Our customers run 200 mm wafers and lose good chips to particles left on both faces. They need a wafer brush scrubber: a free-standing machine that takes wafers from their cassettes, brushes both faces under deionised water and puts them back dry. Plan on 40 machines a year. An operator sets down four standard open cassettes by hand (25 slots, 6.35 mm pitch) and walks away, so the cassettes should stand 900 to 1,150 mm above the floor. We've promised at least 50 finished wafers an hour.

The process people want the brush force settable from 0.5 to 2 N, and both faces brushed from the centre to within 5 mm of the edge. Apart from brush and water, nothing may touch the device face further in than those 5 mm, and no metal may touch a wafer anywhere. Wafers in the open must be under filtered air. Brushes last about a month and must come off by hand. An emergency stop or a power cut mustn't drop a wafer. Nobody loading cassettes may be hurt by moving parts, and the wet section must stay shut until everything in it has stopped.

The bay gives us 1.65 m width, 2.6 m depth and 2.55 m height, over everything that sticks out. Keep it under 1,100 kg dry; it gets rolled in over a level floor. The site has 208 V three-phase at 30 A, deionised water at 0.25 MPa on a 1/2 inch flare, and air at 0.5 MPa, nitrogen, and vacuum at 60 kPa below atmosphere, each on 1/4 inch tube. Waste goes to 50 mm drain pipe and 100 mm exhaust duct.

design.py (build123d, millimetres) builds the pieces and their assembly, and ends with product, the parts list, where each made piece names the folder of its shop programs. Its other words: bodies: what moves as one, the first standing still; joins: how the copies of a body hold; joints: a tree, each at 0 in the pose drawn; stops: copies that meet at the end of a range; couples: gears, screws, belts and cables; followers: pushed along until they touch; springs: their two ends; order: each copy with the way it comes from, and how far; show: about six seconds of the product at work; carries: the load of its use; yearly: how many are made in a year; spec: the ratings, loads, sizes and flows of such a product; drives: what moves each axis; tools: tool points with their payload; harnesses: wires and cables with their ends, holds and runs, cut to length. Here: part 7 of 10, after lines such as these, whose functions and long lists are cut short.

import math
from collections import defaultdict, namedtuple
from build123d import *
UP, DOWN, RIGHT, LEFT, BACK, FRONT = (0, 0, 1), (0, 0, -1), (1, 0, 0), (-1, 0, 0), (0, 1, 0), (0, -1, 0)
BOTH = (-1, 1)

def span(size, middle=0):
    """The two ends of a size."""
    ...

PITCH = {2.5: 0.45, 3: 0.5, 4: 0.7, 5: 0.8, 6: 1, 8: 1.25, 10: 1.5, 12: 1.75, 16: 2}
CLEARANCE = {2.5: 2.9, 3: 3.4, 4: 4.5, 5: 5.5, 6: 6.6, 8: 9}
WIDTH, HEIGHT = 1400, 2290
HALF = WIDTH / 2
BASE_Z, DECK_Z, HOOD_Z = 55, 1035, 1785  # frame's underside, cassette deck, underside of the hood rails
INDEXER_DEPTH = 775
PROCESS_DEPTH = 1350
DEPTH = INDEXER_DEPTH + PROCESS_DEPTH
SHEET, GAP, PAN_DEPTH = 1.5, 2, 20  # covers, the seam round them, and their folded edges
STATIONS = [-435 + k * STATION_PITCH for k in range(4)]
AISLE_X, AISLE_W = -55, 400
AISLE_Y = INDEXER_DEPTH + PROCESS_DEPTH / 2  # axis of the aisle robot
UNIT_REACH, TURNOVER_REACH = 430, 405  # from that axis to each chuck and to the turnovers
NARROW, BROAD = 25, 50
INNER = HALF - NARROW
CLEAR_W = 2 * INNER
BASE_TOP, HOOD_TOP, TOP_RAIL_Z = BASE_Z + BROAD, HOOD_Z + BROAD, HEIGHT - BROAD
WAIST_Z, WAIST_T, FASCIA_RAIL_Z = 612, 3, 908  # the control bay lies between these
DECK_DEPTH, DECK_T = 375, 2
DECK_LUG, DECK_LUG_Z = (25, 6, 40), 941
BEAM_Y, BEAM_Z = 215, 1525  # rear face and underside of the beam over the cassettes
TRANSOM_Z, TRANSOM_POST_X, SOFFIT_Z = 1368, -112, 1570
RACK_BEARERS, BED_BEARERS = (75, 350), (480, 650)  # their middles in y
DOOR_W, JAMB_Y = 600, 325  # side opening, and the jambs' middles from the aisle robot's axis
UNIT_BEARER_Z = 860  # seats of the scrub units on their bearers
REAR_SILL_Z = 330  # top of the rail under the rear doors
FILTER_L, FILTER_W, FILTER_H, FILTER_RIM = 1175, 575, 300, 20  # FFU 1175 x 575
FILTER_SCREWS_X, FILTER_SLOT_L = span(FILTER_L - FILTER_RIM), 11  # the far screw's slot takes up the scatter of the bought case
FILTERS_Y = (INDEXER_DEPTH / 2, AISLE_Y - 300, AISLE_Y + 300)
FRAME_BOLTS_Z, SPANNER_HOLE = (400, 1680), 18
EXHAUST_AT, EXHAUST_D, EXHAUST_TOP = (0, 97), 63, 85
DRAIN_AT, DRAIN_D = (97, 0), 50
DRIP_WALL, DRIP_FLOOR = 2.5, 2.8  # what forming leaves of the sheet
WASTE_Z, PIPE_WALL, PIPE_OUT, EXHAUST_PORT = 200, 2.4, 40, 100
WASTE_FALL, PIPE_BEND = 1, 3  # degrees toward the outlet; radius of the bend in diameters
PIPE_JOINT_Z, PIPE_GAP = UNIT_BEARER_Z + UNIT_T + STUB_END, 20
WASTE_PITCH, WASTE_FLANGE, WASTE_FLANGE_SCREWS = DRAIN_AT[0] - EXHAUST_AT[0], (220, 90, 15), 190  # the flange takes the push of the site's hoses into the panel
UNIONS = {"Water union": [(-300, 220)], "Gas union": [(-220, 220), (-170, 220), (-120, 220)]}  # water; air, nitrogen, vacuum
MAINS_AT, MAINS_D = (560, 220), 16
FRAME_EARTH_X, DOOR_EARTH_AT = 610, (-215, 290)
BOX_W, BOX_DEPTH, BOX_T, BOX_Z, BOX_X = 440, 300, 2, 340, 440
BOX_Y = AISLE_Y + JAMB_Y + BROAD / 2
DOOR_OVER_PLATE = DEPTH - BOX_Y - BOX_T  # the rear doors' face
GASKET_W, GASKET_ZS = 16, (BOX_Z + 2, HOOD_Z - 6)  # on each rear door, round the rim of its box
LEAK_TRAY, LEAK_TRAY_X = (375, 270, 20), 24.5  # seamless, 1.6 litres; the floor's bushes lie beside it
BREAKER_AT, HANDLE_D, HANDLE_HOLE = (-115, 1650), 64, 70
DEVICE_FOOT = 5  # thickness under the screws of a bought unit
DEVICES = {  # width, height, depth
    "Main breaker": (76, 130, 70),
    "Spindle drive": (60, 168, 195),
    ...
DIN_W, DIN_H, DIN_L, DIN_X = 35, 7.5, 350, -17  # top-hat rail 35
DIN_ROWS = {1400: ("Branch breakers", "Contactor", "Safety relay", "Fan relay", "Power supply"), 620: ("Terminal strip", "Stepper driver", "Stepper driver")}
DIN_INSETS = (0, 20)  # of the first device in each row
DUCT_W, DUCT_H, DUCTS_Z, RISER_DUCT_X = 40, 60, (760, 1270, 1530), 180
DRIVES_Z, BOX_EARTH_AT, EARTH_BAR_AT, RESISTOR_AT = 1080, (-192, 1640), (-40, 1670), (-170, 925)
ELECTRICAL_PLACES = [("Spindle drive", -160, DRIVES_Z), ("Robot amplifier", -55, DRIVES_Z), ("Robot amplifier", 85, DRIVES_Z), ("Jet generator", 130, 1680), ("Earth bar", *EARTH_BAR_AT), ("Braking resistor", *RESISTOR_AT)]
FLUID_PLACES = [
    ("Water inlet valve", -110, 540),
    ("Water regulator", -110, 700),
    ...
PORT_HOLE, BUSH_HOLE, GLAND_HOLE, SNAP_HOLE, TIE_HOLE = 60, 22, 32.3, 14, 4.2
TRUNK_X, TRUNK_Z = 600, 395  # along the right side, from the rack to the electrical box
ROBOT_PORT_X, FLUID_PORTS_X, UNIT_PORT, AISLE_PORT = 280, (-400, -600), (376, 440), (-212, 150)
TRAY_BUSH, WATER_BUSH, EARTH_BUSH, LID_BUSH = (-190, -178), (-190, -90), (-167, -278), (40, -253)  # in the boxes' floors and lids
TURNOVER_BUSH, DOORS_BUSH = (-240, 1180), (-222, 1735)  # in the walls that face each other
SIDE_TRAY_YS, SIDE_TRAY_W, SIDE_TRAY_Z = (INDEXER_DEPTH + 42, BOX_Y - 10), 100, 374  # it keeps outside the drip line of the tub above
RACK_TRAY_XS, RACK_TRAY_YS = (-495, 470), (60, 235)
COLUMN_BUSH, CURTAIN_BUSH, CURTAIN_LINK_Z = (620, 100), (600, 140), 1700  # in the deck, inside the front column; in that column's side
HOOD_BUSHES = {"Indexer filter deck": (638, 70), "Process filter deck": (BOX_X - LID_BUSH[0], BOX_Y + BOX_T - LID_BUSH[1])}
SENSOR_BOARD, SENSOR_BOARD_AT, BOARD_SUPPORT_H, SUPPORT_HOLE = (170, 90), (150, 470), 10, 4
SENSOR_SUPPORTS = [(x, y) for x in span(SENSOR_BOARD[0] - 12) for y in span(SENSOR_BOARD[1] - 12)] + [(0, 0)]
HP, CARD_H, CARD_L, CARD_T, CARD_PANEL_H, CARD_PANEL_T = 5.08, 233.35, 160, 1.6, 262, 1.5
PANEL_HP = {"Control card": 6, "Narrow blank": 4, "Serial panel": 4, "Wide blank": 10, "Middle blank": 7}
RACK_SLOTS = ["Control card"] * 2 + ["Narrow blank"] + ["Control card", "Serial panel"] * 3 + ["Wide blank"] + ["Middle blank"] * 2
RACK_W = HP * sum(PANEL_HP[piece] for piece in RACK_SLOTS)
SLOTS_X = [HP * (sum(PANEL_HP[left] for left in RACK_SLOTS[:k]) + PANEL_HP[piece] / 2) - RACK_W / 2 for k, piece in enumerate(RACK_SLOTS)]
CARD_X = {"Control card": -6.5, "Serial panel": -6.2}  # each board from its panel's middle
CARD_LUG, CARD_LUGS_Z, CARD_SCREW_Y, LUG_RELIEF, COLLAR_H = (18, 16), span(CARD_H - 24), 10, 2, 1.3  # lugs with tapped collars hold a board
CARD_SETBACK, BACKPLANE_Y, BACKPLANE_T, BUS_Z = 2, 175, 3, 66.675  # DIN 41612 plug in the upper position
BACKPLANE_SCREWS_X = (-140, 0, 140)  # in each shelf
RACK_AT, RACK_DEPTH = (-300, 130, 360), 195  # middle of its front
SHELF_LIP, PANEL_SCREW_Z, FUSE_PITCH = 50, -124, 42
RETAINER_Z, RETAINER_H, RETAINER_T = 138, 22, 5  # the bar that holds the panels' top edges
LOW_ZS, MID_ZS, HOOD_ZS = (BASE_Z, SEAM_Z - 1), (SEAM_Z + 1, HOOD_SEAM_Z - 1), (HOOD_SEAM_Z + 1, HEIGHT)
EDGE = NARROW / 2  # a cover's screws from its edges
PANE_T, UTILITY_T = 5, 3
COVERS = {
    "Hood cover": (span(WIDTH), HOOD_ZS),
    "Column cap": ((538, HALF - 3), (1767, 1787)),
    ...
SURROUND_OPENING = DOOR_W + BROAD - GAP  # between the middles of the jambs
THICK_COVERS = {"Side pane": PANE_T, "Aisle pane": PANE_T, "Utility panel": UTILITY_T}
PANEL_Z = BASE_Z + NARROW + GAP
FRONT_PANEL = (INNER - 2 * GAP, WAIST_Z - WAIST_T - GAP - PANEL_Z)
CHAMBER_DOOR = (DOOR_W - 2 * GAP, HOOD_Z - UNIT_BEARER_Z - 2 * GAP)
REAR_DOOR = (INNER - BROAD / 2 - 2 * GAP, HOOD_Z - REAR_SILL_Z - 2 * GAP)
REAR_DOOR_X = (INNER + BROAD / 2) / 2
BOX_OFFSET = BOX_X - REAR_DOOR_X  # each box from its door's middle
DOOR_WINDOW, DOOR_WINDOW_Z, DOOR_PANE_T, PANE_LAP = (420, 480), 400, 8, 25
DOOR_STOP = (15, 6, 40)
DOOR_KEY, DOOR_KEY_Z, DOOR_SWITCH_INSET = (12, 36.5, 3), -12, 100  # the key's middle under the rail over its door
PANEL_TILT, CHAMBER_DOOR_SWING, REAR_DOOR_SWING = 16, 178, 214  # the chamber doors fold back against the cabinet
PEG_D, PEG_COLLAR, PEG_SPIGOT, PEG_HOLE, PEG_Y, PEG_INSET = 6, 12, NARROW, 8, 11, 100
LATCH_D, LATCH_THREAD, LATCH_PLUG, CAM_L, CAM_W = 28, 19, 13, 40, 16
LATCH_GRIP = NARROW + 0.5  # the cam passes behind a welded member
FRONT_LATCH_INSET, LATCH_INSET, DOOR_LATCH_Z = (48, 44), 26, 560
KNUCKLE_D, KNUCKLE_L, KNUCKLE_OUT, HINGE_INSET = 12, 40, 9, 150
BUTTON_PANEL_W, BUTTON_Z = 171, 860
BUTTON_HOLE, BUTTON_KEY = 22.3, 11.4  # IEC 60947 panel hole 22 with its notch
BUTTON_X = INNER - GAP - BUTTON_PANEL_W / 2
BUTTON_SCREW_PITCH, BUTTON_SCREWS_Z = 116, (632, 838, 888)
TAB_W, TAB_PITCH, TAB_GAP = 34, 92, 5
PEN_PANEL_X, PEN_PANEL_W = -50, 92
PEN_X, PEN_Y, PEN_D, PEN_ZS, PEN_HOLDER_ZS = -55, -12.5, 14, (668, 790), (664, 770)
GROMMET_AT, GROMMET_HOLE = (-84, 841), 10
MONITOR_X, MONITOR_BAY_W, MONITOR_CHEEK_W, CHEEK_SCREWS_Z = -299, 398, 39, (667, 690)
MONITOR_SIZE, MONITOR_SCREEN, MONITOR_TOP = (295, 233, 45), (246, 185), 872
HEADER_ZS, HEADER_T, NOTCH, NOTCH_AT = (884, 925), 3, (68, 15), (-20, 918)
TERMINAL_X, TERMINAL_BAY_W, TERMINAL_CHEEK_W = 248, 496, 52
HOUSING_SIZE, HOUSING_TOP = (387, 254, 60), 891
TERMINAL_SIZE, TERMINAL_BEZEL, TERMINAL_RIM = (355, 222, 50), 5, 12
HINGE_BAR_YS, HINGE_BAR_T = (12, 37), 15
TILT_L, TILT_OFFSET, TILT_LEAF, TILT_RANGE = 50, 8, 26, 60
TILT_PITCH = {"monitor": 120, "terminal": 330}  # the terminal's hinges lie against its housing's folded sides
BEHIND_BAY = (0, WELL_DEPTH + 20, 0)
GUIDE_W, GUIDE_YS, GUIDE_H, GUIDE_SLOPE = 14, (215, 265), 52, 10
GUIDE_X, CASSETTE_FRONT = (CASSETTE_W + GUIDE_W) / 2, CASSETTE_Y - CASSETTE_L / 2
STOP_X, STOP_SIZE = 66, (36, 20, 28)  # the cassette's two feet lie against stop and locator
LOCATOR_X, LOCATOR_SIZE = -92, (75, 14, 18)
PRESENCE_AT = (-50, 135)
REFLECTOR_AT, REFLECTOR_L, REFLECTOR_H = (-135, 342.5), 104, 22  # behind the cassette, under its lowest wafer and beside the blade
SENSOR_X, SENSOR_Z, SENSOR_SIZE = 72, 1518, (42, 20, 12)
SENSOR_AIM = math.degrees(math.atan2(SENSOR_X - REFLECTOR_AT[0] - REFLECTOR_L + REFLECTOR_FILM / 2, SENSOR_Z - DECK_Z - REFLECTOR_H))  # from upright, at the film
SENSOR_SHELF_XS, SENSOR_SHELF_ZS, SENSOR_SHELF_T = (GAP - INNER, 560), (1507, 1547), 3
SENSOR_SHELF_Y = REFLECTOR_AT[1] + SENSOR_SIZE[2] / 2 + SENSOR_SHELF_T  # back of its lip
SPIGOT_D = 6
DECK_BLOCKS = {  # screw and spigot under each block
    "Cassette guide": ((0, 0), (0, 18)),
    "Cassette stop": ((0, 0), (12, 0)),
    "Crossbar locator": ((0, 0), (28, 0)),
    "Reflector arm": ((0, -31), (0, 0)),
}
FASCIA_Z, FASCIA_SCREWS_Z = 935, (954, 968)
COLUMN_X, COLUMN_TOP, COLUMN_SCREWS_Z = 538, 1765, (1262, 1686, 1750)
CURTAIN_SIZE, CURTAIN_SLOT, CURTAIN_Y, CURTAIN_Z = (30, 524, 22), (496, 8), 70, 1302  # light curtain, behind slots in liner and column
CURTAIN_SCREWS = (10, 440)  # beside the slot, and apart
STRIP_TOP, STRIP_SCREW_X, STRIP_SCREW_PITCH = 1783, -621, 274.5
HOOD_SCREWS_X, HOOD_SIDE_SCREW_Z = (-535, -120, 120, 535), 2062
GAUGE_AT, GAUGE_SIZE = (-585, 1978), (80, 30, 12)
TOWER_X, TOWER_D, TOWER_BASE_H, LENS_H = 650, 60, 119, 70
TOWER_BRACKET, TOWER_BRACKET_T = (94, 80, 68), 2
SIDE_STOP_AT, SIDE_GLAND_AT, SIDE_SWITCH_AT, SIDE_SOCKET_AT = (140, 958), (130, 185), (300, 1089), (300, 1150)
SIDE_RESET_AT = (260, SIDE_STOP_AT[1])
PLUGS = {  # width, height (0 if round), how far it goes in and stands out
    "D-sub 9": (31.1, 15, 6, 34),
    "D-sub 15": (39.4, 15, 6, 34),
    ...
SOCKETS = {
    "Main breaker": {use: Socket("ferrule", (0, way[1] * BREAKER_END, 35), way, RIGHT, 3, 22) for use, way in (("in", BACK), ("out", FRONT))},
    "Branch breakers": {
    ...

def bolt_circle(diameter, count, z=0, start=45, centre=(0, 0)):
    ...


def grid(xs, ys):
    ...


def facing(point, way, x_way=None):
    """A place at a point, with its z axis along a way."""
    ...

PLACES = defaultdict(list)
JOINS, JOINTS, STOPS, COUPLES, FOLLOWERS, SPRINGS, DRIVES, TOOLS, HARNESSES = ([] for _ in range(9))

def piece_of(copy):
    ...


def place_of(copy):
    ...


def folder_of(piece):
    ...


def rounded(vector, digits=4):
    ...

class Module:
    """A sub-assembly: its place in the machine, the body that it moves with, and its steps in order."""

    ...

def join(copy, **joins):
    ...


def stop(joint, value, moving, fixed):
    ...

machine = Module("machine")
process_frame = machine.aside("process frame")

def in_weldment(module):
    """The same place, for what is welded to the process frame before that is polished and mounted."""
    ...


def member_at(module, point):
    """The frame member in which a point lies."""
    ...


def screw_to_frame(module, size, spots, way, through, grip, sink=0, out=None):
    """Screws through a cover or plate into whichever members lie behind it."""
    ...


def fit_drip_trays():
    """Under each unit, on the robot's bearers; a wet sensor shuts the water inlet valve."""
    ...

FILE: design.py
def fit_waste_lines():
    """Drain and exhaust of each tub, down and out through the utility panel; with two union nuts undone, the unit lifts off them."""
    outlets = []
    for number, side in enumerate(BOTH, 1):
        runs = "Drain pipe", ("Long" if side > 0 else "Short") + " exhaust pipe"
        for kind, diameter, spot, run in zip(("Drain", "Exhaust"), (DRAIN_D, EXHAUST_D), (DRAIN_AT, EXHAUST_AT), runs):
            x = AISLE_X + side * (UNIT_REACH - spot[0])
            line = machine.at(Pos(x, AISLE_Y - side * spot[1], PIPE_JOINT_Z))
            union = line.put(kind + " union", way=DOWN, travel=BROAD, glue=f"{kind} stub-{number}")
            over_rail = [(0, 0, -42), (side * (spot[0] + 90), -75, 0), (0, 0, 215), (0, PROCESS_DEPTH, 0)]
            outlets.append((kind, x, diameter, line.put(run, Pos(Z=-PIPE_GAP), over_rail, glue=union)))

    def equip(bench, panel):
        for _, x, diameter, _ in outlets:
            bench.hole(panel, (-x, 0, WASTE_Z), FRONT, diameter + 2, 0, UTILITY_T)
        bench.hole(panel, (-FRAME_EARTH_X, 0, BASE_Z + NARROW), FRONT, SPANNER_HOLE, 0, UTILITY_T)
        bench.snap_in("Mains gland", (-MAINS_AT[0], 0, MAINS_AT[1]), FRONT, panel, UTILITY_T)
        for piece, spots in UNIONS.items():
            for x, z in spots:
                bench.bulkhead(piece, (-x, 0, z), FRONT, panel, UTILITY_T)

    fit_drip_trays()
    flanges = []
    for side, (drain, exhaust) in zip(BOTH, (outlets[:2], outlets[2:])):
        place = facing(((drain[1] + exhaust[1]) / 2, DEPTH, WASTE_Z), FRONT, (side, 0, 0))
        flanges.append(machine.put("Waste flange", place, BACK, weld=[drain[3], exhaust[3]]))
    hang(face_of((0, DEPTH), 180), "Utility panel", equip=equip)
    for flange in flanges:
        spots = [(x, 0, -UTILITY_T) for x in span(WASTE_FLANGE_SCREWS)]
        machine.at(place_of(flange)).screw("Cap M5x16", spots, DOWN, "Utility panel-1", flange, UTILITY_T, wall=WASTE_FLANGE[2])
    for kind, x, _, run in outlets:
        if kind == "Exhaust":
            machine.at(Pos(x, DEPTH, WASTE_Z) * Rot(X=-90 - WASTE_FALL)).put("Exhaust adapter", Pos(Z=2 * UTILITY_T), clamp=run)


def fit_device(bench, box, piece, x, z, moving=()):
    parts = bench.unit({piece: None, **dict(moving)}, on_face(x, z), FRONT)
    bench.screw("Button M4x8", [(x, -DEVICE_FOOT, end) for end in span(DEVICES[piece][1] - 14, z)], FRONT, parts[0], box, DEVICE_FOOT, wall=BOX_T)
    return parts


def fit_service_box(piece, floor, side, equip):
    """Welded, equipped on the bench, and screwed to a unit bearer and a cross rail."""
    face = face_of((side * BOX_X, BOX_Y + BOX_T), 180)
    bench = face.aside(piece.lower())
    box = bench.put(piece, Pos(Z=BOX_Z))
    tray = bench.put(floor, Pos(Z=BOX_Z) * Rot(X=90), DOWN, weld=box)
    lid = bench.put("Box lid", Pos(0, -BOX_DEPTH, HOOD_Z) * Rot(X=-90), weld=box)
    bench.snap_in("Cable bush", (*TRAY_BUSH, BOX_Z + SHEET), UP, tray)
    equip(bench, box, tray)
    face.mount(bench, FRONT, 400)
    screw_to_frame(face, "Cap M5x12", [(x, 0, UNIT_BEARER_Z - NARROW) for x in span(BOX_W - 160)], FRONT, box, BOX_T)
    rail_y = BOX_Y + BOX_T - FILTERS_Y[2] - (FILTER_W - NARROW) / 2
    screw_to_frame(face, "Button M4x8", [(0, rail_y, HOOD_Z - SHEET)], DOWN, lid, SHEET)


def equip_fluid_box(bench, box, tray):
    for x in FLUID_PORTS_X:
        bench.snap_in("Cable port", (-BOX_X - x, 0, TRUNK_Z), FRONT, box)
    for bush in (TURNOVER_BUSH, DOORS_BUSH):
        bench.snap_in("Cable bush", (-BOX_W / 2, *bush), RIGHT, box)
    bench.snap_in("Cable bush", (*WATER_BUSH, BOX_Z + SHEET), UP, tray)
    for piece, x, z in FLUID_PLACES:
        fit_device(bench, box, piece, x, z)
    floor = bench.at(Pos(LEAK_TRAY_X, -BOX_DEPTH / 2, BOX_Z + SHEET))
    liner = floor.put("Leak tray", way=[(0, 0, NARROW), (0, -400, 0)], rests=tray)
    floor.put("Leak sensor", Pos(Z=DRIP_FLOOR), travel=30, rests=liner)


def equip_electrical_box(bench, box, floor):
    bench.snap_in("Cable bush", (*EARTH_BUSH, BOX_Z + SHEET), UP, floor)
    bench.hole(box, (BOX_EARTH_AT[0], 0, BOX_EARTH_AT[1]), FRONT, 6, 0, BOX_T)  # for the stud's plug weld
    bench.put("Earth stud", on_face(*BOX_EARTH_AT), FRONT, weld=box)
    for x, z in ((TRUNK_X, TRUNK_Z), (ROBOT_PORT_X, TRUNK_Z), UNIT_PORT):
        bench.snap_in("Cable port", (BOX_X - x, 0, z), FRONT, box)
    bench.snap_in("Cable bush", (BOX_W / 2, *DOORS_BUSH), LEFT, box)
    breaker = fit_device(bench, box, "Main breaker", *BREAKER_AT, {"Breaker handle": "main switch"})
    bench.joint("hinge", "main switch", "frame", (BREAKER_AT[0], 5 - DOOR_OVER_PLATE, BREAKER_AT[1]), BACK, (0, 90), holds_by=breaker)
    for piece, x, z in ELECTRICAL_PLACES:
        fit_device(bench, box, piece, x, z)
    for z in DUCTS_Z:
        level_duct = bench.put("Wire duct", on_face(DIN_X, z), FRONT)
        bench.screw("Button M4x8", [(x, -SHEET, z) for x in span(DIN_L - 30, DIN_X)], FRONT, level_duct, box, SHEET, wall=BOX_T)
    riser = bench.put("Riser duct", on_face(RISER_DUCT_X, (DUCTS_Z[0] + DUCTS_Z[-1]) / 2) * Rot(Z=90), FRONT)
    bench.screw("Button M4x8", [(RISER_DUCT_X, -SHEET, z) for z in (DUCTS_Z[0] + 140, DUCTS_Z[-1] - 100)], FRONT, riser, box, SHEET, wall=BOX_T)
    for (z, row), inset in zip(DIN_ROWS.items(), DIN_INSETS):
        rail = bench.put("Device rail", on_face(DIN_X, z), FRONT)
        bench.screw("Button M4x8", [(x, -1, z) for x in span(DIN_L - 20, DIN_X)], FRONT, rail, box, 1, wall=BOX_T)
        x = DIN_X + inset - DIN_L / 2
        for piece in row:
            bench.put(piece, on_face(x + DEVICES[piece][0] / 2, z), FRONT, snap=rail)
            x += DEVICES[piece][0] + 4
    wire_back_plate(bench)
    wire_braking_resistor(bench)


def fit_serial_card(slot):
    card = slot.aside(f"serial card {len(PLACES['Serial panel']) + 1}")
    panel = card.put("Serial panel")
    x = CARD_X["Serial panel"] - CARD_T / 2
    board = card.put("Serial board", facing((x, CARD_SETBACK, 0), RIGHT, BACK), BACK)
    card.screw("Button M3x5", [(x + CARD_T, CARD_SCREW_Y, z) for z in CARD_LUGS_Z], RIGHT, board, panel, CARD_T, wall=CARD_PANEL_T + COLLAR_H)
    slot.mount(card, FRONT, 200)
    return panel


def fit_card_rack():
    rack = machine.aside("card rack", Pos(*RACK_AT))
    shell = rack.put("Rack shell")
    lower = rack.put("Lower rack shelf", Pos(Z=-CARD_H / 2), FRONT, 200, weld=shell)
    upper = rack.put("Upper rack shelf", Rot(Y=180) * Pos(Z=-CARD_H / 2 - 0.6), FRONT, 200, weld=shell)
    rear = BACKPLANE_Y + BACKPLANE_T
    backplane = rack.put("Backplane", on_face(0, 0, rear), [(0, 14, 0), (0, 0, 400)])
    for shelf, z in zip((lower, upper), span(CARD_H + 18)):
        for x in BACKPLANE_SCREWS_X:
            rack.screw("Button M3x5", [(x, rear, z)], BACK, backplane, shelf, BACKPLANE_T, wall=SHEET)
            rack.hole(shell, (x, RACK_DEPTH, z), BACK, 10, 0, SHEET)  # for the key
    for piece, x in zip(RACK_SLOTS, SLOTS_X):
        slot = rack.at(Pos(x, 0))
        panel = fit_serial_card(slot) if piece == "Serial panel" else slot.put(piece, way=FRONT, travel=200)
        seat = slot.at(Pos(HP * min(0, PANEL_HP["Middle blank"] - PANEL_HP[piece]) / 2, 0, PANEL_SCREW_Z))
        seat.hole(panel, (0, -CARD_PANEL_T, 0), FRONT, CLEARANCE[3], 0, CARD_PANEL_T)
        seat.hole(lower, (0, 0, 0), FRONT, 3, 0, SHEET, PITCH[3])
        seat.put("Thumb screw", on_face(0, 0, -CARD_PANEL_T), FRONT)
    retainer = rack.put("Panel retainer", on_face(0, RETAINER_Z), FRONT)
    rack.screw("Button M3x8", [(x, -RETAINER_T, RETAINER_Z + 4) for x in span(RACK_W - 140)], FRONT, retainer, upper, RETAINER_T, wall=SHEET)
    fuses = [rack.snap_in("Fuse holder", (RACK_W / 2 - 30 - k * FUSE_PITCH, 0, PANEL_SCREW_Z - 22), FRONT, lower, SHEET, 40) for k in range(3)]
    wire_rack_fuses(rack, backplane, fuses)
    machine.mount(rack, [(0, 0, 50), (0, -400, 0)])
    spots = [(x, RACK_AT[1] + RACK_DEPTH - SHEET, BASE_Z + NARROW) for x in span(RACK_W - 60, RACK_AT[0])]
    screw_to_frame(machine, "Cap M5x12", spots, FRONT, shell, SHEET)
    tray = machine.put("Rack tray", Pos(Z=BASE_TOP), [(0, 0, 5), (0, -400, 0)])
    screw_to_frame(machine, "Cap M5x12", [(x, RACK_BEARERS[0], BASE_TOP + BOX_T) for x in (RACK_TRAY_XS[0] + 10, RACK_TRAY_XS[1] - 200)], UP, tray, BOX_T)


def fit_cable_ways():
    """The trunk's ports and tray, and the sensor board."""
    for sheet, x, y, z in (("Pit wall", TRUNK_X, DECK_DEPTH, TRUNK_Z), ("Right lower partition", TRUNK_X, INDEXER_DEPTH + NARROW, TRUNK_Z), ("Aisle wall", AISLE_PORT[0], INDEXER_DEPTH + NARROW, AISLE_PORT[1])):
        machine.snap_in("Cable port", (x, y + SHEET, z), BACK, sheet + "-1")
    jambs = [member_at(machine, (INNER + 1, y, SIDE_TRAY_Z)) for y in span(2 * JAMB_Y, AISLE_Y)]
    process_frame.put("Side tray", Pos(INNER, 0, SIDE_TRAY_Z), [(-30, 0, 0), (0, PROCESS_DEPTH, 0)], weld=jambs)
    seat = machine.at(on_face(*SENSOR_BOARD_AT, DECK_DEPTH))
    supports = []
    for x, y in SENSOR_SUPPORTS:
        seat.hole("Pit wall-1", (x, y, 0), UP, SUPPORT_HOLE, 0, SHEET)
        supports.append(seat.put("Board support", Pos(x, y), travel=20, snap="Pit wall-1"))
    seat.put("Sensor board", Pos(Z=BOARD_SUPPORT_H), travel=20, snap=supports)


def face_of(point, turn):
    """A face of the cabinet: x along it, y into the cabinet, z up."""
    return machine.at(Pos(*point) * Rot(Z=turn))


def level(z):
    """A level face, seen from above: x to the right, z rearward."""
    return machine.at(Pos(Z=z) * Rot(X=-90))


def on_face(x, z, y=0):
    return facing((x, y, z), FRONT, RIGHT)


def edge_spots(piece, columns=2):
    """Screws evenly along a cover's lower and upper edges."""
    (left, right), (low, high) = COVERS[piece]
    pitch = (right - left - 2 * EDGE) / (columns - 1)
    return grid([left + EDGE + k * pitch for k in range(columns)], (low + EDGE, high - EDGE))


def hang(face, piece, spots=None, equip=None, way=FRONT, behind=False):
    """A cover, equipped on the bench, then screwed to the frame's face or behind its members."""
    thickness = THICK_COVERS.get(piece, SHEET)
    bench = face.aside(f"{piece.lower()} {len(PLACES[piece]) + 1}") if equip else face
    middle = [sum(ends) / 2 for ends in COVERS[piece]]
    cover = bench.put(piece, on_face(*middle, behind * (NARROW + thickness)), way, 60)
    if equip:
        equip(bench.at(Pos(0, -thickness)), cover)
        face.mount(bench, way)
    heads = [(x, NARROW + thickness if behind else -thickness, z) for x, z in spots or edge_spots(piece)]
    screw_to_frame(face, "Button M4x12" if thickness > SHEET else "Button M4x8", heads, BACK if behind else FRONT, cover, thickness)
    return cover

def fit_latch(panel, name, sheet, x, z, cam_way):
    """A quarter-turn latch whose cam lies behind a frame member."""
    latch = panel.at(facing((x, 0, z), FRONT, cam_way))
    latch.hole(sheet, (0, 0, 0), UP, LATCH_THREAD + 0.2, 0, SHEET)
    pair = latch.unit({"Latch barrel": None, "Latch plug": name}, travel=40)
    latch.put("Latch nut", Pos(Z=-SHEET - 5), DOWN, 40)
    latch.joint("hinge", name, panel.body, (0, 0, 0), UP, (0, 90), holds_by=pair)
    return Module(name, latch.place, name, machine.steps)


def fit_cam(latch):
    """From inside, once the panel hangs."""
    latch.put("Latch cam", Pos(Z=-LATCH_GRIP), DOWN, BROAD)


def fit_door_switch(rail, piece):
    switch = rail.put(piece, way=DOWN, travel=40)
    screw_to_frame(rail, "Button M4x12", [(dx, NARROW + 20, 14) for dx in span(28)], BACK, switch, 6, 14)


def fit_front_panel(face, name):
    """A panel that stands on two pegs: unlatched, it leans out and lifts off."""
    width, height = FRONT_PANEL
    panel = face.aside(name, body=name)
    sheet = panel.put("Front panel")
    for x in span(width - 2 * PEG_INSET):
        sill = member_at(face, (x, PEG_Y, -GAP - 1))
        face.hole(sill, (x, PEG_Y, -GAP), UP, PEG_HOLE, 0, PEG_SPIGOT)
        peg = face.put("Panel peg", Pos(x, PEG_Y, -GAP), UP, 40, press=sill)
        panel.hole(sheet, (x, PEG_Y, SHEET), UP, PEG_HOLE, 0, SHEET)
    places = zip(("left", "right"), span(width - 2 * FRONT_LATCH_INSET[0]))
    latches = [fit_latch(panel, f"{name} {side} latch", sheet, x, height - FRONT_LATCH_INSET[1], UP) for side, x in places]
    lean = {"at": face.point((0, 0, 0)), "axis": face.way(RIGHT), "angle": PANEL_TILT / 2}
    face.mount(panel, [(0, 0, 18), (0, -200, 0)], turn=lean)
    for latch in latches:
        fit_cam(latch)
    face.joint("hinge", name, "frame", (0, 0, 0), RIGHT, (0, PANEL_TILT), after={latch.name: 90 for latch in latches}, lifts_off=True, holds_by="hand")
    stop(name, 0, sheet, "Waist angle-1")
    stop(name, PANEL_TILT, sheet, peg)


def fit_door(face, name, piece, size, side, latch_z, swing, window=False):
    """A latched door on weld-on hinges at its left or right edge."""
    width, height = size
    over_door = Pos(-side * (width / 2 - DOOR_SWITCH_INSET), 0, height + GAP)
    fit_door_switch(face.at(over_door), "Door lock" if window else "Door switch")
    door = face.aside(name, body=name)
    sheet = door.put(piece)
    door.put("Door key", over_door * Pos(0, SHEET, DOOR_KEY_Z), BACK, weld=sheet)
    pivot = (side * (width + GAP) / 2, -KNUCKLE_OUT)
    for z in (HINGE_INSET, height - HINGE_INSET):
        post = member_at(face, (pivot[0] + side * 10, 1, z))
        in_weldment(face).put("Hinge pin half", Pos(*pivot, z) * Rot(Z=-45 * side), FRONT, weld=post)
        door.put("Hinge socket half", Pos(*pivot, z) * Rot(Z=45 * side), FRONT, weld=sheet)
    jamb_x, stop_z = -side * (width / 2 + GAP), latch_z - 2 * DOOR_STOP[2]
    seat = Pos(jamb_x + side * DOOR_STOP[0] / 2, PAN_DEPTH + DOOR_STOP[1] / 2, stop_z)
    lug = in_weldment(face).put("Door stop", seat, FRONT, weld=member_at(face, (jamb_x - side, 1, stop_z)))
    if piece == "Electrical door":
        door.put("Earth stud", facing((DOOR_EARTH_AT[0], SHEET, DOOR_EARTH_AT[1]), BACK, LEFT), BACK, weld=sheet)
        door.hole(sheet, (BREAKER_AT[0] - BOX_OFFSET, 0, BREAKER_AT[1] - REAR_SILL_Z - GAP), FRONT, HANDLE_HOLE, 0, SHEET)
    if window:
        door.put("Door pane", on_face(0, DOOR_WINDOW_Z, SHEET + DOOR_PANE_T), BACK, glue=sheet)  # bedded all round, which seals it
    else:
        door.put("Door gasket", Pos(side * BOX_OFFSET, 0, sum(GASKET_ZS) / 2 - REAR_SILL_Z - GAP), BACK, glue=sheet)
    latch = fit_latch(door, name + " latch", sheet, -side * (width / 2 - LATCH_INSET), latch_z, (-side, 0, 0))
    face.mount(door, [(0, 0, 30), (0, -200, 0)], turn={"at": face.point((*pivot, 0)), "axis": (0, 0, side), "angle": 120})
    fit_cam(latch)
    face.joint("hinge", name, "frame", (*pivot, HINGE_INSET), (0, 0, side), (0, swing), after={latch.name: 90}, lifts_off=True, holds_by="hand")
    stop(name, 0, sheet, lug)


def fit_partitions():
    """The steel sheets are stitch welded behind the frame; the pane is screwed."""
    face = face_of((0, INDEXER_DEPTH), 0)
    sill, head = (member_at(face, (0, 1, z)) for z in (BASE_TOP - EDGE, HOOD_Z + EDGE))
    for piece, members in (
        ("Left lower partition", [sill, "Aisle post-1", "Left transom-1"]),
        ("Left upper partition", [head, "Aisle post-1", "Left transom-1"]),
        ("Right lower partition", [sill, "Aisle post-2"]),
        ("Right middle partition", ["Aisle post-2", "Right transom-1"]),
        ("Right upper partition", [head, "Aisle post-2", "Right transom-1"]),
        ("Aisle wall", [sill, "Aisle post-1", "Aisle post-2"]),
    ):
        in_weldment(face).put(piece, on_face(*[sum(ends) / 2 for ends in COVERS[piece]], NARROW + SHEET), UP, 60, weld=members)
    hang(face, "Aisle pane", grid(span(AISLE_W - 60, AISLE_X), (TRANSOM_Z + EDGE, HOOD_Z + EDGE)), way=UP, behind=True)


def fit_filters():
    """Each deck is bedded in sealant on the rails round its openings; screws from below draw the units down on their gaskets."""
    for piece, rows in (("Indexer filter deck", FILTERS_Y[:1]), ("Process filter deck", FILTERS_Y[1:])):
        rails = [member_at(machine, (0, y + side * (FILTER_W - NARROW) / 2, HOOD_Z + 1)) for y in rows for side in BOTH]
        deck = machine.put(piece, Pos(0, sum(COVERS[piece][1]) / 2, HOOD_TOP), [(0, 0, 20), (0, (DEPTH if len(rows) > 1 else -DEPTH), 0)], glue=rails)
        machine.snap_in("Cable bush", (*HOOD_BUSHES[piece], HOOD_TOP + SHEET), UP, deck)
        for y in rows:
            unit = machine.put("Filter unit", Pos(0, y, HOOD_TOP + SHEET), UP, 500)
            from_side = [(0, 0, -60), (0, min(y + BROAD, AISLE_Y - JAMB_Y - 2 * BROAD) - y, 0)]
            machine.screw("Cap M6x12", [(x, y, HOOD_TOP) for x in FILTER_SCREWS_X], DOWN, deck, unit, SHEET, out=from_side)
    wire_fans()


def fit_roofs():
    for piece, middle, depth in (("Indexer roof", FILTERS_Y[0], INDEXER_DEPTH), ("Process roof", AISLE_Y, PROCESS_DEPTH)):
        hang(level(HEIGHT), piece, grid(span(FILTER_L), span(depth - NARROW, middle)))


def fit_doors():
    for side, word in zip(BOTH, ("left", "right")):
        face = face_of((side * HALF, AISLE_Y), side * 90)
        fit_door(face.at(Pos(Z=UNIT_BEARER_Z + GAP)), word + " chamber door", "Chamber door", CHAMBER_DOOR, -1, DOOR_LATCH_Z, CHAMBER_DOOR_SWING, window=True)
    for side, piece in zip(BOTH, ("Electrical door", "Fluid door")):
        face = face_of((-side * REAR_DOOR_X, DEPTH, REAR_SILL_Z + GAP), 180)
        fit_door(face, piece.lower(), piece, REAR_DOOR, side, DOOR_LATCH_Z, REAR_DOOR_SWING)


def fit_side_skin():
    left = face_of((-HALF, INDEXER_DEPTH / 2), -90)
    hang(left, "Left lower cover")
    hang(left, "Left middle cover")
    hang(left, "Side pane")
    right = face_of((HALF, INDEXER_DEPTH / 2), 90)
    hang(right, "Right lower cover", equip=equip_lower_side)
    hang(right, "Right middle cover", equip=equip_middle_side)
    for side, indexer in zip(BOTH, (left, right)):
        hang(indexer, "Indexer hood side")
        face = face_of((side * HALF, AISLE_Y), side * 90)
        low, high = COVERS["Door surround"][1]
        on_posts = grid(span(PROCESS_DEPTH - GAP - 2 * EDGE), (low + EDGE, high - EDGE))
        hang(face, "Door surround", on_posts + grid(span(SURROUND_OPENING + 2 * EDGE), (low + EDGE, HOOD_Z + EDGE)))
        hang(face, "Service cover", edge_spots("Service cover", 3))
    hang(face_of((0, DEPTH), 180), "Rear hood cover")


def fit_button(module, name, kind, panel, x, z, guarded=False):
    """A 22 mm push button through a panel."""
    seat = module.at(on_face(x, z))
    seat.hole(panel, (0, 0, 0), UP, BUTTON_HOLE, 0, SHEET)
    seat.hole(panel, (0, BUTTON_KEY, 0), UP, 3.2, 0, SHEET)
    if guarded:
        seat.put("Stop guard")
    body, head = seat.unit({f"{kind} button body": None, f"{kind} button head": name}, Pos(Z=2 * guarded), travel=50)
    seat.put("Stop contacts" if kind == "Stop" else "Button contacts", Pos(Z=-SHEET), DOWN, 30)
    seat.joint("slide", name, "frame", (0, 0, 4), DOWN, (0, 4))
    stop(name, 4, head, body)


def screw_in_bay(bay, panel, tabs):
    """A bay panel's flanges, from behind."""
    screw_to_frame(bay, "Button M3x5", [(0, EDGE, WAIST_Z + SHEET)], UP, panel, SHEET, out=BEHIND_BAY)
    screw_to_frame(bay, "Button M4x8", [(x, EDGE, FASCIA_RAIL_Z - SHEET) for x in tabs], DOWN, panel, SHEET, out=BEHIND_BAY)


def fit_button_panel(x, name, kind):
    bay = machine.at(Pos(x, 0))
    bench = bay.aside(name + " panel")
    panel = bench.put("Button panel", Pos(Z=WAIST_Z))
    fit_button(bench, name, kind, panel, 0, BUTTON_Z)
    bay.mount(bench, FRONT)
    screw_in_bay(bay, panel, span(TAB_PITCH))
    box = bay.put("Button box", Pos(0, SHEET), BACK)
    spots = grid(span(BUTTON_SCREW_PITCH), BUTTON_SCREWS_Z)
    bay.screw("Button M4x8", [(dx, 0, z) for dx, z in spots], FRONT, panel, box, SHEET, wall=BOX_T)


def fit_pen_panel():
    bench = machine.aside("pen panel")
    panel = bench.put("Pen panel", Pos(PEN_PANEL_X, 0, WAIST_Z))
    holder = bench.put("Pen holder", Pos(PEN_X, PEN_Y, PEN_HOLDER_ZS[1]), FRONT)
    bench.screw("Button M3x8", [(x, SHEET, sum(PEN_HOLDER_ZS) / 2) for x in span(20, PEN_X)], BACK, panel, holder, SHEET)
    bench.hole(panel, (GROMMET_AT[0], 0, GROMMET_AT[1]), FRONT, GROMMET_HOLE, 0, SHEET)
    bench.put("Grommet", on_face(*GROMMET_AT), FRONT, snap=panel)
    machine.mount(bench, FRONT)
    screw_in_bay(machine.at(Pos(PEN_PANEL_X, 0)), panel, [0])
    machine.put("Light pen", Pos(PEN_X, PEN_Y, PEN_HOLDER_ZS[1]), UP, 120, rests=holder)


def fit_tilt_hinges(bench, name, place, welded_to, welded_moves):
    """Two torque hinges; one leaf of each is welded, and the other is returned for its screws."""
    bodies = (name, "frame") if welded_moves else ("frame", name)
    leaves = []
    for x in span(TILT_PITCH[name]):
        pair = bench.unit(dict(zip(("Tilt hinge weld leaf", "Tilt hinge screw leaf"), bodies)), Pos(x, 0) * place, BACK)
        join(pair[0], weld=welded_to)
        leaves.append((x, pair[1]))
    bench.joint("hinge", name, "frame", tuple(place.position + (x, 0, 0)), LEFT, (0, TILT_RANGE), holds_by=pair)
    return leaves


def fit_monitor():
    bay = machine.at(Pos(MONITOR_X, 0))
    cheeks = {x: bay.put("Monitor cheek", Pos(x, 0, WAIST_Z), FRONT) for x in span(MONITOR_BAY_W - MONITOR_CHEEK_W)}
    for x, cheek in cheeks.items():
        screw_in_bay(bay.at(Pos(x, 0)), cheek, [0])
    well = bay.put("Monitor well", Pos(0, SHEET), BACK)
    for x, cheek in cheeks.items():
        bay.screw("Button M4x8", [(x, 0, z) for z in CHEEK_SCREWS_Z], FRONT, cheek, well, SHEET, wall=BOX_T)
    bench = bay.aside("monitor")
    header = bench.put("Monitor header", on_face(0, HEADER_ZS[0]))
    leaves = fit_tilt_hinges(bench, "monitor", Pos(0, TILT_OFFSET, MONITOR_TOP + TILT_OFFSET), header, False)
    case, _ = bench.unit(dict.fromkeys(("Monitor case", "Monitor screen"), "monitor"), on_face(0, MONITOR_TOP - MONITOR_SIZE[1] / 2, -HEADER_T), DOWN)
    for x, leaf in leaves:
        bench.screw("Button M4x12", [(dx, TILT_OFFSET + 18, MONITOR_TOP + 6) for dx in span(30, x)], UP, leaf, case, 6)
    bay.mount(bench, FRONT)
    screw_to_frame(bay, "Button M4x8", [(x, -HEADER_T, HEADER_ZS[1] - 7) for x in cheeks], FRONT, header, HEADER_T)


def fit_terminal():
    bay = machine.at(Pos(TERMINAL_X, 0))
    bar_z, middle = FASCIA_RAIL_Z - HINGE_BAR_T, HOUSING_TOP - HOUSING_SIZE[1] / 2
    bench = bay.aside("terminal", body="terminal")
    housing = bench.put("Terminal housing", Pos(Z=HOUSING_TOP - HOUSING_SIZE[1]))
    case, *_ = bench.unit(dict.fromkeys(("Terminal case", "Terminal screen", "Terminal keypad", "Terminal key strip")), on_face(0, middle), FRONT)
    spots = grid(span(TILT_PITCH["terminal"] - 2 * TILT_L), span(TERMINAL_SIZE[1] - TERMINAL_RIM, middle))
    bench.screw("Button M3x5", [(x, SHEET, z) for x, z in spots], BACK, housing, case, SHEET)
    leaves = fit_tilt_hinges(bench, "terminal", Pos(0, SHEET + TILT_OFFSET, bar_z - TILT_OFFSET) * Rot(Y=180), housing, True)
    bar = bench.put("Hinge bar", Pos(Z=FASCIA_RAIL_Z), body="frame")
    for x, leaf in leaves:
        bench.screw("Button M4x12", [(dx, sum(HINGE_BAR_YS) / 2, FASCIA_RAIL_Z) for dx in span(12, x)], UP, bar, leaf, 7, HINGE_BAR_T - 7, wall=6)
    bay.mount(bench, FRONT)
    cheeks = []
    for x in span(TERMINAL_BAY_W - TERMINAL_CHEEK_W):
        cheeks.append(bay.put("Terminal cheek", Pos(x, 0, WAIST_Z), FRONT))
        screw_in_bay(bay.at(Pos(x, 0)), cheeks[-1], [])
        screw_to_frame(bay, "Cap M4x20", [(x, sum(HINGE_BAR_YS) / 2, bar_z - SHEET)], DOWN, [cheeks[-1], bar], HINGE_BAR_T + SHEET, out=BEHIND_BAY)
    bay.put("Terminal well", Pos(0, SHEET), BACK, weld=cheeks)


def fit_control_bay():
    fit_terminal()
    fit_button_panel(-BUTTON_X, "pause button", "Pause")
    fit_button_panel(BUTTON_X, "front stop button", "Stop")
    fit_pen_panel()
    fit_monitor()


def fit_deck():
    bench = machine.aside("deck", Pos(Z=DECK_Z))
    deck = bench.put("Deck")
    guide_y = sum(GUIDE_YS) / 2
    for station in STATIONS:
        for piece, spot, turn in (
            ("Cassette guide", (-GUIDE_X, guide_y), 0),
            ("Cassette guide", (GUIDE_X, guide_y), 180),
            ("Cassette stop", (STOP_X, CASSETTE_FRONT - STOP_SIZE[1] / 2), 0),
            ("Crossbar locator", (LOCATOR_X, CASSETTE_FRONT - LOCATOR_SIZE[1] / 2), 0),
            ("Reflector arm", REFLECTOR_AT, 0),
        ):
            seat, (screw, spigot) = bench.at(Pos(station + spot[0], spot[1]) * Rot(Z=turn)), DECK_BLOCKS[piece]
            seat.hole(deck, (*spigot, 0), UP, SPIGOT_D, 0, DECK_T)
            seat.screw("Button M4x12", [(*screw, -DECK_T)], DOWN, deck, seat.put(piece), DECK_T)
        bench.snap_in("Cassette sensor", (station + PRESENCE_AT[0], PRESENCE_AT[1], 0), UP, deck, DECK_T, 40)
    machine.mount(bench, UP, 120)
    lug_x = INNER - DECK_LUG[0] / 2
    screw_to_frame(machine, "Button M4x8", [(x, 0, z) for x, z in grid((-lug_x, lug_x), FASCIA_SCREWS_Z)], FRONT, deck, DECK_T)
    screw_to_frame(machine, "Button M4x8", [(x, DECK_DEPTH - NARROW, DECK_Z) for x in span(CLEAR_W - 100)], UP, deck, DECK_T)


def fit_curtain_bar(face, sheet, x):
    bar = face.put("Light curtain", facing((x, SHEET, CURTAIN_Z), BACK, LEFT), BACK, 40)
    face.screw("Button M3x8", [(x + CURTAIN_SCREWS[0], 0, z) for z in span(CURTAIN_SCREWS[1], CURTAIN_Z)], FRONT, sheet, bar, SHEET)


def fit_opening():
    """Liner, column and strip panel round the loading opening, and the sensors over the cassettes."""
    hang(face_of((-INNER, 0), 90), "Opening liner", grid((NARROW, BEAM_Y - BROAD + EDGE), (DECK_Z + 100, BEAM_Z - 50)), lambda face, liner: fit_curtain_bar(face, liner, CURTAIN_Y))
    bench = machine.aside("front column", Pos(X=COLUMN_X))
    column = bench.put("Front column", Pos(Z=DECK_Z))
    fit_curtain_bar(bench.at(Rot(Z=-90)), column, -CURTAIN_Y)
    bench.snap_in("Cable bush", (0, CURTAIN_Y, CURTAIN_LINK_Z), LEFT, column)
    machine.mount(bench, FRONT, 300)
    screw_to_frame(machine, "Button M4x8", [(HALF - EDGE, -SHEET, z) for z in COLUMN_SCREWS_Z], FRONT, column, SHEET)
    for spot in (COLUMN_BUSH, CURTAIN_BUSH):
        machine.snap_in("Cable bush", (*spot, DECK_Z - DECK_T), DOWN, "Deck-1")
    wire_curtain_link()
    strip = machine.put("Strip panel", Pos(Z=SOFFIT_Z), FRONT, 300)
    xs = [STRIP_SCREW_X + k * STRIP_SCREW_PITCH for k in range(5)]
    screw_to_frame(machine, "Button M4x8", [(x, -SHEET, HOOD_Z - NARROW / 2) for x in xs], FRONT, strip, SHEET)
    beam = machine.at(Pos(0, BEAM_Y - NARROW))
    screw_to_frame(beam, "Button M4x8", [(x, -SHEET, BEAM_Z + 15) for x in xs[::2]], FRONT, strip, SHEET)
    for station in STATIONS:
        aimed = machine.at(Pos(station + SENSOR_X, SENSOR_SHELF_Y, SENSOR_Z) * Rot(Y=SENSOR_AIM))
        sensor = aimed.put("Wafer sensor", on_face(0, 0, -SENSOR_SHELF_T), DOWN)
        aimed.screw("Button M3x8", [(x, 0, 0) for x in span(25.4)], BACK, "Sensor shelf-1", sensor, SENSOR_SHELF_T)
    hang(machine, "Column cap", grid((COLUMN_X + EDGE, HALF - EDGE), [HOOD_Z - 9]))


def equip_hood(bench, cover):
    gauge = bench.put("Filter gauge", on_face(*GAUGE_AT), FRONT)
    bench.screw("Button M3x8", [(x, SHEET, GAUGE_AT[1]) for x in span(64, GAUGE_AT[0])], BACK, cover, gauge, SHEET)
    bench.hole(cover, (GAUGE_AT[0], 0, GAUGE_AT[1]), FRONT, 16, 0, SHEET)  # for its tube and cable
    _, depth, height = TOWER_BRACKET
    tower = bench.aside("signal tower", Pos(TOWER_X, -depth / 2, HOOD_ZS[0] + height))
    bracket = tower.put("Tower bracket", Pos(0, -depth / 2) * Rot(X=-90))
    tiers = {"Tower base": 0, **{piece: TOWER_BASE_H + k * LENS_H for k, piece in enumerate(("Green lens", "Amber lens", "Red lens", "Tower cap"))}}
    parts = [tower.copy(piece, Pos(Z=z)) for piece, z in tiers.items()]
    tower.step(parts, UP, 50)
    tower.screw("Button M4x8", bolt_circle(40, 3, -TOWER_BRACKET_T, 90), DOWN, bracket, parts[0], TOWER_BRACKET_T)
    tower.hole(bracket, (0, 0, 0), UP, 16, 0, TOWER_BRACKET_T)
    bench.mount(tower, FRONT)
    x, z = TOWER_X - 12, HOOD_TOP + 20
    bench.screw("Button M4x8", [(dx, SHEET, z) for dx in span(44, x)], BACK, cover, bracket, SHEET, wall=TOWER_BRACKET_T)
    for sheet in (cover, bracket):
        bench.hole(sheet, (x, SHEET, z), BACK, 16, 0, SHEET + TOWER_BRACKET_T)  # for the tower's cable


def equip_lower_side(bench, cover):
    side = bench.at(Pos(-INDEXER_DEPTH / 2, 0))
    fit_button(side, "side stop button", "Stop", cover, *SIDE_STOP_AT, guarded=True)
    fit_button(side, "reset button", "Reset", cover, *SIDE_RESET_AT)
    side.snap_in("Side gland", (SIDE_GLAND_AT[0], 0, SIDE_GLAND_AT[1]), FRONT, cover)


def equip_middle_side(bench, cover):
    side = bench.at(Pos(-INDEXER_DEPTH / 2, 0))
    switch = side.put("Fan switch", on_face(*SIDE_SWITCH_AT), FRONT)
    side.screw("Button M3x8", [(SIDE_SWITCH_AT[0], SHEET, z) for z in span(36, SIDE_SWITCH_AT[1])], BACK, cover, switch, SHEET)
    side.hole(cover, (SIDE_SWITCH_AT[0], 0, SIDE_SWITCH_AT[1]), FRONT, 12, 0, SHEET)
    side.bulkhead("Earth socket", (SIDE_SOCKET_AT[0], 0, SIDE_SOCKET_AT[1]), FRONT, cover, SHEET)


def fit_front_skin():
    for x, word in zip(span(INNER), ("left", "right")):
        fit_front_panel(machine.at(Pos(x, 0, PANEL_Z)), word + " panel")
    rows = grid(HOOD_SCREWS_X, (HOOD_ZS[0] + EDGE, HEIGHT - EDGE)) + grid(span(WIDTH - 2 * EDGE), (HOOD_SIDE_SCREW_Z, HEIGHT - EDGE))
    hang(machine, "Hood cover", rows, equip_hood)


# ---------------------------------------------------------------- Wires, cables and hoses

# An end or a hold of a harness: where its free length starts, the way it points, and the nets of its pins in order.
Node = namedtuple("Node", "name at way nets", defaults=[None])
WIRE_ENDS = {"ferrule": 5, "ring M6": 11, "spade 2.8": 12}  # how far each stands out
CORE_COLOURS = "white brown green yellow grey pink blue red black violet".split()
LINK = "TX_P TX_N RX_P RX_N SYNC_P SYNC_N ENABLE READY ALARM RESET 24V 0V"
PHASES, WINDINGS, ENCODER, SENSOR = "U V W PE", "A_P A_N B_P B_N", "5V 0V DATA_P DATA_N", "24V 0V OUT"
SERVO_AMPS, ENCODER_AMPS, JET_COAX = 2.6, 0.1, ("coax RG316", 2.5)
CHUCK_SERVO_AMPS = 5
RESET, CURTAIN = "RESET_OUT RESET_IN", "CURTAIN_24V CURTAIN_A CURTAIN_0V CURTAIN_B"


def nets(names, *owners):
    """The same nets for each of some owners; a dash is an empty pin."""
    return " ".join(name if name == "-" else f"{folder_of(owner).upper()}_{name}" for owner in owners for name in names.split())


def last(piece, back=0):
    """The copy of a piece that was placed last, or so many before it."""
    return f"{piece}-{len(PLACES[piece]) - back}"


def smooth_length(points, first_way, last_way):
    """Of a curve through points, with the way given at both ends."""
    chords = [far - near for near, far in zip(points, points[1:])]
    ways = [first_way, *[(a / a.length**2 + b / b.length**2).normalized() for a, b in zip(chords, chords[1:])], last_way]
    handles = [0.38 * chord.length for chord in chords]
    return sum(Edge.make_bezier(a, a + u * handle, b - v * handle, b).length for a, b, u, v, handle in zip(points, points[1:], ways, ways[1:], handles))


class Harness:
    """A tree of runs, laid after a module's latest step; points and ways are in that module's frame."""

    def __init__(self, name, module=machine, after=None):
        self.module, self.used = module, defaultdict(int)
        self.ends, self.holds, self.runs, self.singles, self.cables = {}, {}, [], [], []
        parts = {"ends": self.ends, "holds": self.holds, "runs": self.runs, "wires": self.singles, "cables": self.cables}
        HARNESSES.append({"name": name, "after": after or module.latest(), **parts})

    def plug(self, copy, use, pins="", **more):
        """An end on a socket of a unit or a board."""
        socket, unit = SOCKETS[piece_of(copy)][use], Module(copy, place_of(copy))
        name, at, out = folder_of(f"{copy} {use}"), unit.point(socket.at), unit.way(socket.out)
        if piece_of(copy).endswith("board"):
            self.ends[name] = {"board": copy, "ref": use, "out": out, **more}
        else:
            pitch = {"pitch": socket.pitch} if socket.pitch and socket.by != "fitting" else {}
            row = rounded(Vector(out).cross(Vector(more["exit"]))) if "exit" in more else unit.way(socket.row)
            self.ends[name] = {"on": copy, "by": socket.by, "at": at, "out": out, "row": row, **pitch, **more}
        stands = PLUGS[socket.by][3] if socket.by in PLUGS else WIRE_ENDS.get(socket.by, 0)
        return Node(name, Vector(at) + Vector(out) * stands, Vector(more.get("exit", out)), pins.split())

    def loose_end(self, by, point, way, pins):
        """Where a cable's jacket ends, or where the cable leaves the machine."""
        at, out = self.module.point(point), self.module.way(way)
        self.ends[by] = {"by": by, "at": at, "along" if by == "strip" else "out": out}
        return Node(by, Vector(at), Vector(out), pins.split())

    def inline(self, name, by, point, way, other):
        """One half of a plug pair that hangs in the line; the other half has the same name in another harness."""
        at, out = self.module.point(point), self.module.way(way)
        self.ends[name] = {"by": by, "at": at, "out": out, "mates": f"{other}.{name}"}
        return Node(name, Vector(at) + Vector(out) * PLUGS[by][3], Vector(out), [])

    def fork(self, point, along, **holder):
        """A breakout, or with a holder a place where the bundle is held."""
        name, at, way = f"h{len(self.holds) + 1}", self.module.point(point), self.module.way(along)
        self.holds[name] = {**holder, "at": at, "along": way}
        return Node(name, Vector(at), Vector(way))

    def tie(self, copy, spot, normal, along, bundle, wall=BOX_T):
        """A tie through two holes at a spot on a face, round a bundle so thick."""
        for offset in span(max(bundle, 10)):
            self.module.hole(copy, Vector(spot) + Vector(normal).cross(Vector(along)) * offset, normal, TIE_HOLE, 0, wall)
        return self.fork(Vector(spot) + Vector(normal) * (bundle / 2 + 0.5), along, tie=copy)

    def run(self, *stations, slack=0, **more):
        """Through ends, holds and points between them; each stretch is cut to the smooth curve, plus the slack."""
        via, start, points = [stations[0].name], stations[0], []
        for station in stations[1:]:
            if not isinstance(station, Node):
                points.append(Vector(self.module.point(station)))
                continue
            line = [start.at, *points, station.at]
            length = smooth_length(line, self.leaving(start, line[1]), -self.leaving(station, line[-2]))
            via += [math.ceil(length + slack), *[rounded(point, 1) for point in points], station.name]
            start, points = station, []
        self.runs.append({"via": via, **more})

    @staticmethod
    def leaving(node, toward):
        """A plug has one way out; a hold is left on the side that looks toward the next point."""
        two_sided = node.nets is None or node.name == "strip"
        return -node.way if two_sided and node.way.dot(toward - node.at) < 0 else node.way

    def pin(self, end, net):
        """The next free pin of a net."""
        pins = [number for number, name in enumerate(end.nets, 1) if name == net]
        self.used[end.name, net] += 1
        return str(pins[min(self.used[end.name, net], len(pins)) - 1])

    def wires(self, start, end, size, amps, only=""):
        """A single wire for each net that two ends share."""
        for net in only.split() or [net for net in end.nets if net in start.nets]:
            colour = "green-yellow" if net.endswith("PE") else "black" if net[-2:] in ("L1", "L2", "L3", "_U", "_V", "_W") else "white" if net.endswith("0V") else "blue"
            self.singles.append([net, f"{start.name}.{self.pin(start, net)}", f"{end.name}.{self.pin(end, net)}", f"{size} {colour}", 0 if net.endswith("PE") else amps])

    def cable(self, start, end, kind, amps, heavier=(), **more):
        """A cable with a core for each net that two ends share; kind begins with the cores' section. heavier: {net: its own amps}."""
        shared = [net for net in end.nets if net in start.nets and net != "-"]
        cores = []
        for k, net in enumerate(shared):
            load = min(amps, ENCODER_AMPS) if net.endswith(("_5V", "DATA_P", "DATA_N")) else dict(heavier).get(net, amps)
            cores.append([net, self.pin(start, net), self.pin(end, net), *(("green-yellow", 0) if net.endswith("PE") else (CORE_COLOURS[k % 10], load))])
        self.cables.append({"kind": f"{len(cores)}x{kind}", "from": start.name, "to": end.name, "cores": cores, **more})

    def line(self, start, end, kind, outside):
        self.cables.append({"kind": kind, "d": outside, "from": start.name, "to": end.name})

    def hose(self, start, end, outside=4, bore=2.5, material="PU"):
        self.line(start, end, f"{material} hose {outside}x{bore}" + " white" * (material == "PFA"), outside)


def lay_hose(name, start, end, way=(), size=(), module=machine):
    """One tube between two ports, each given as (copy, socket)."""
    loom = Harness(name, module)
    ends = loom.plug(*start), loom.plug(*end)
    loom.run(ends[0], *way, ends[1])
    loom.hose(*ends, *size)
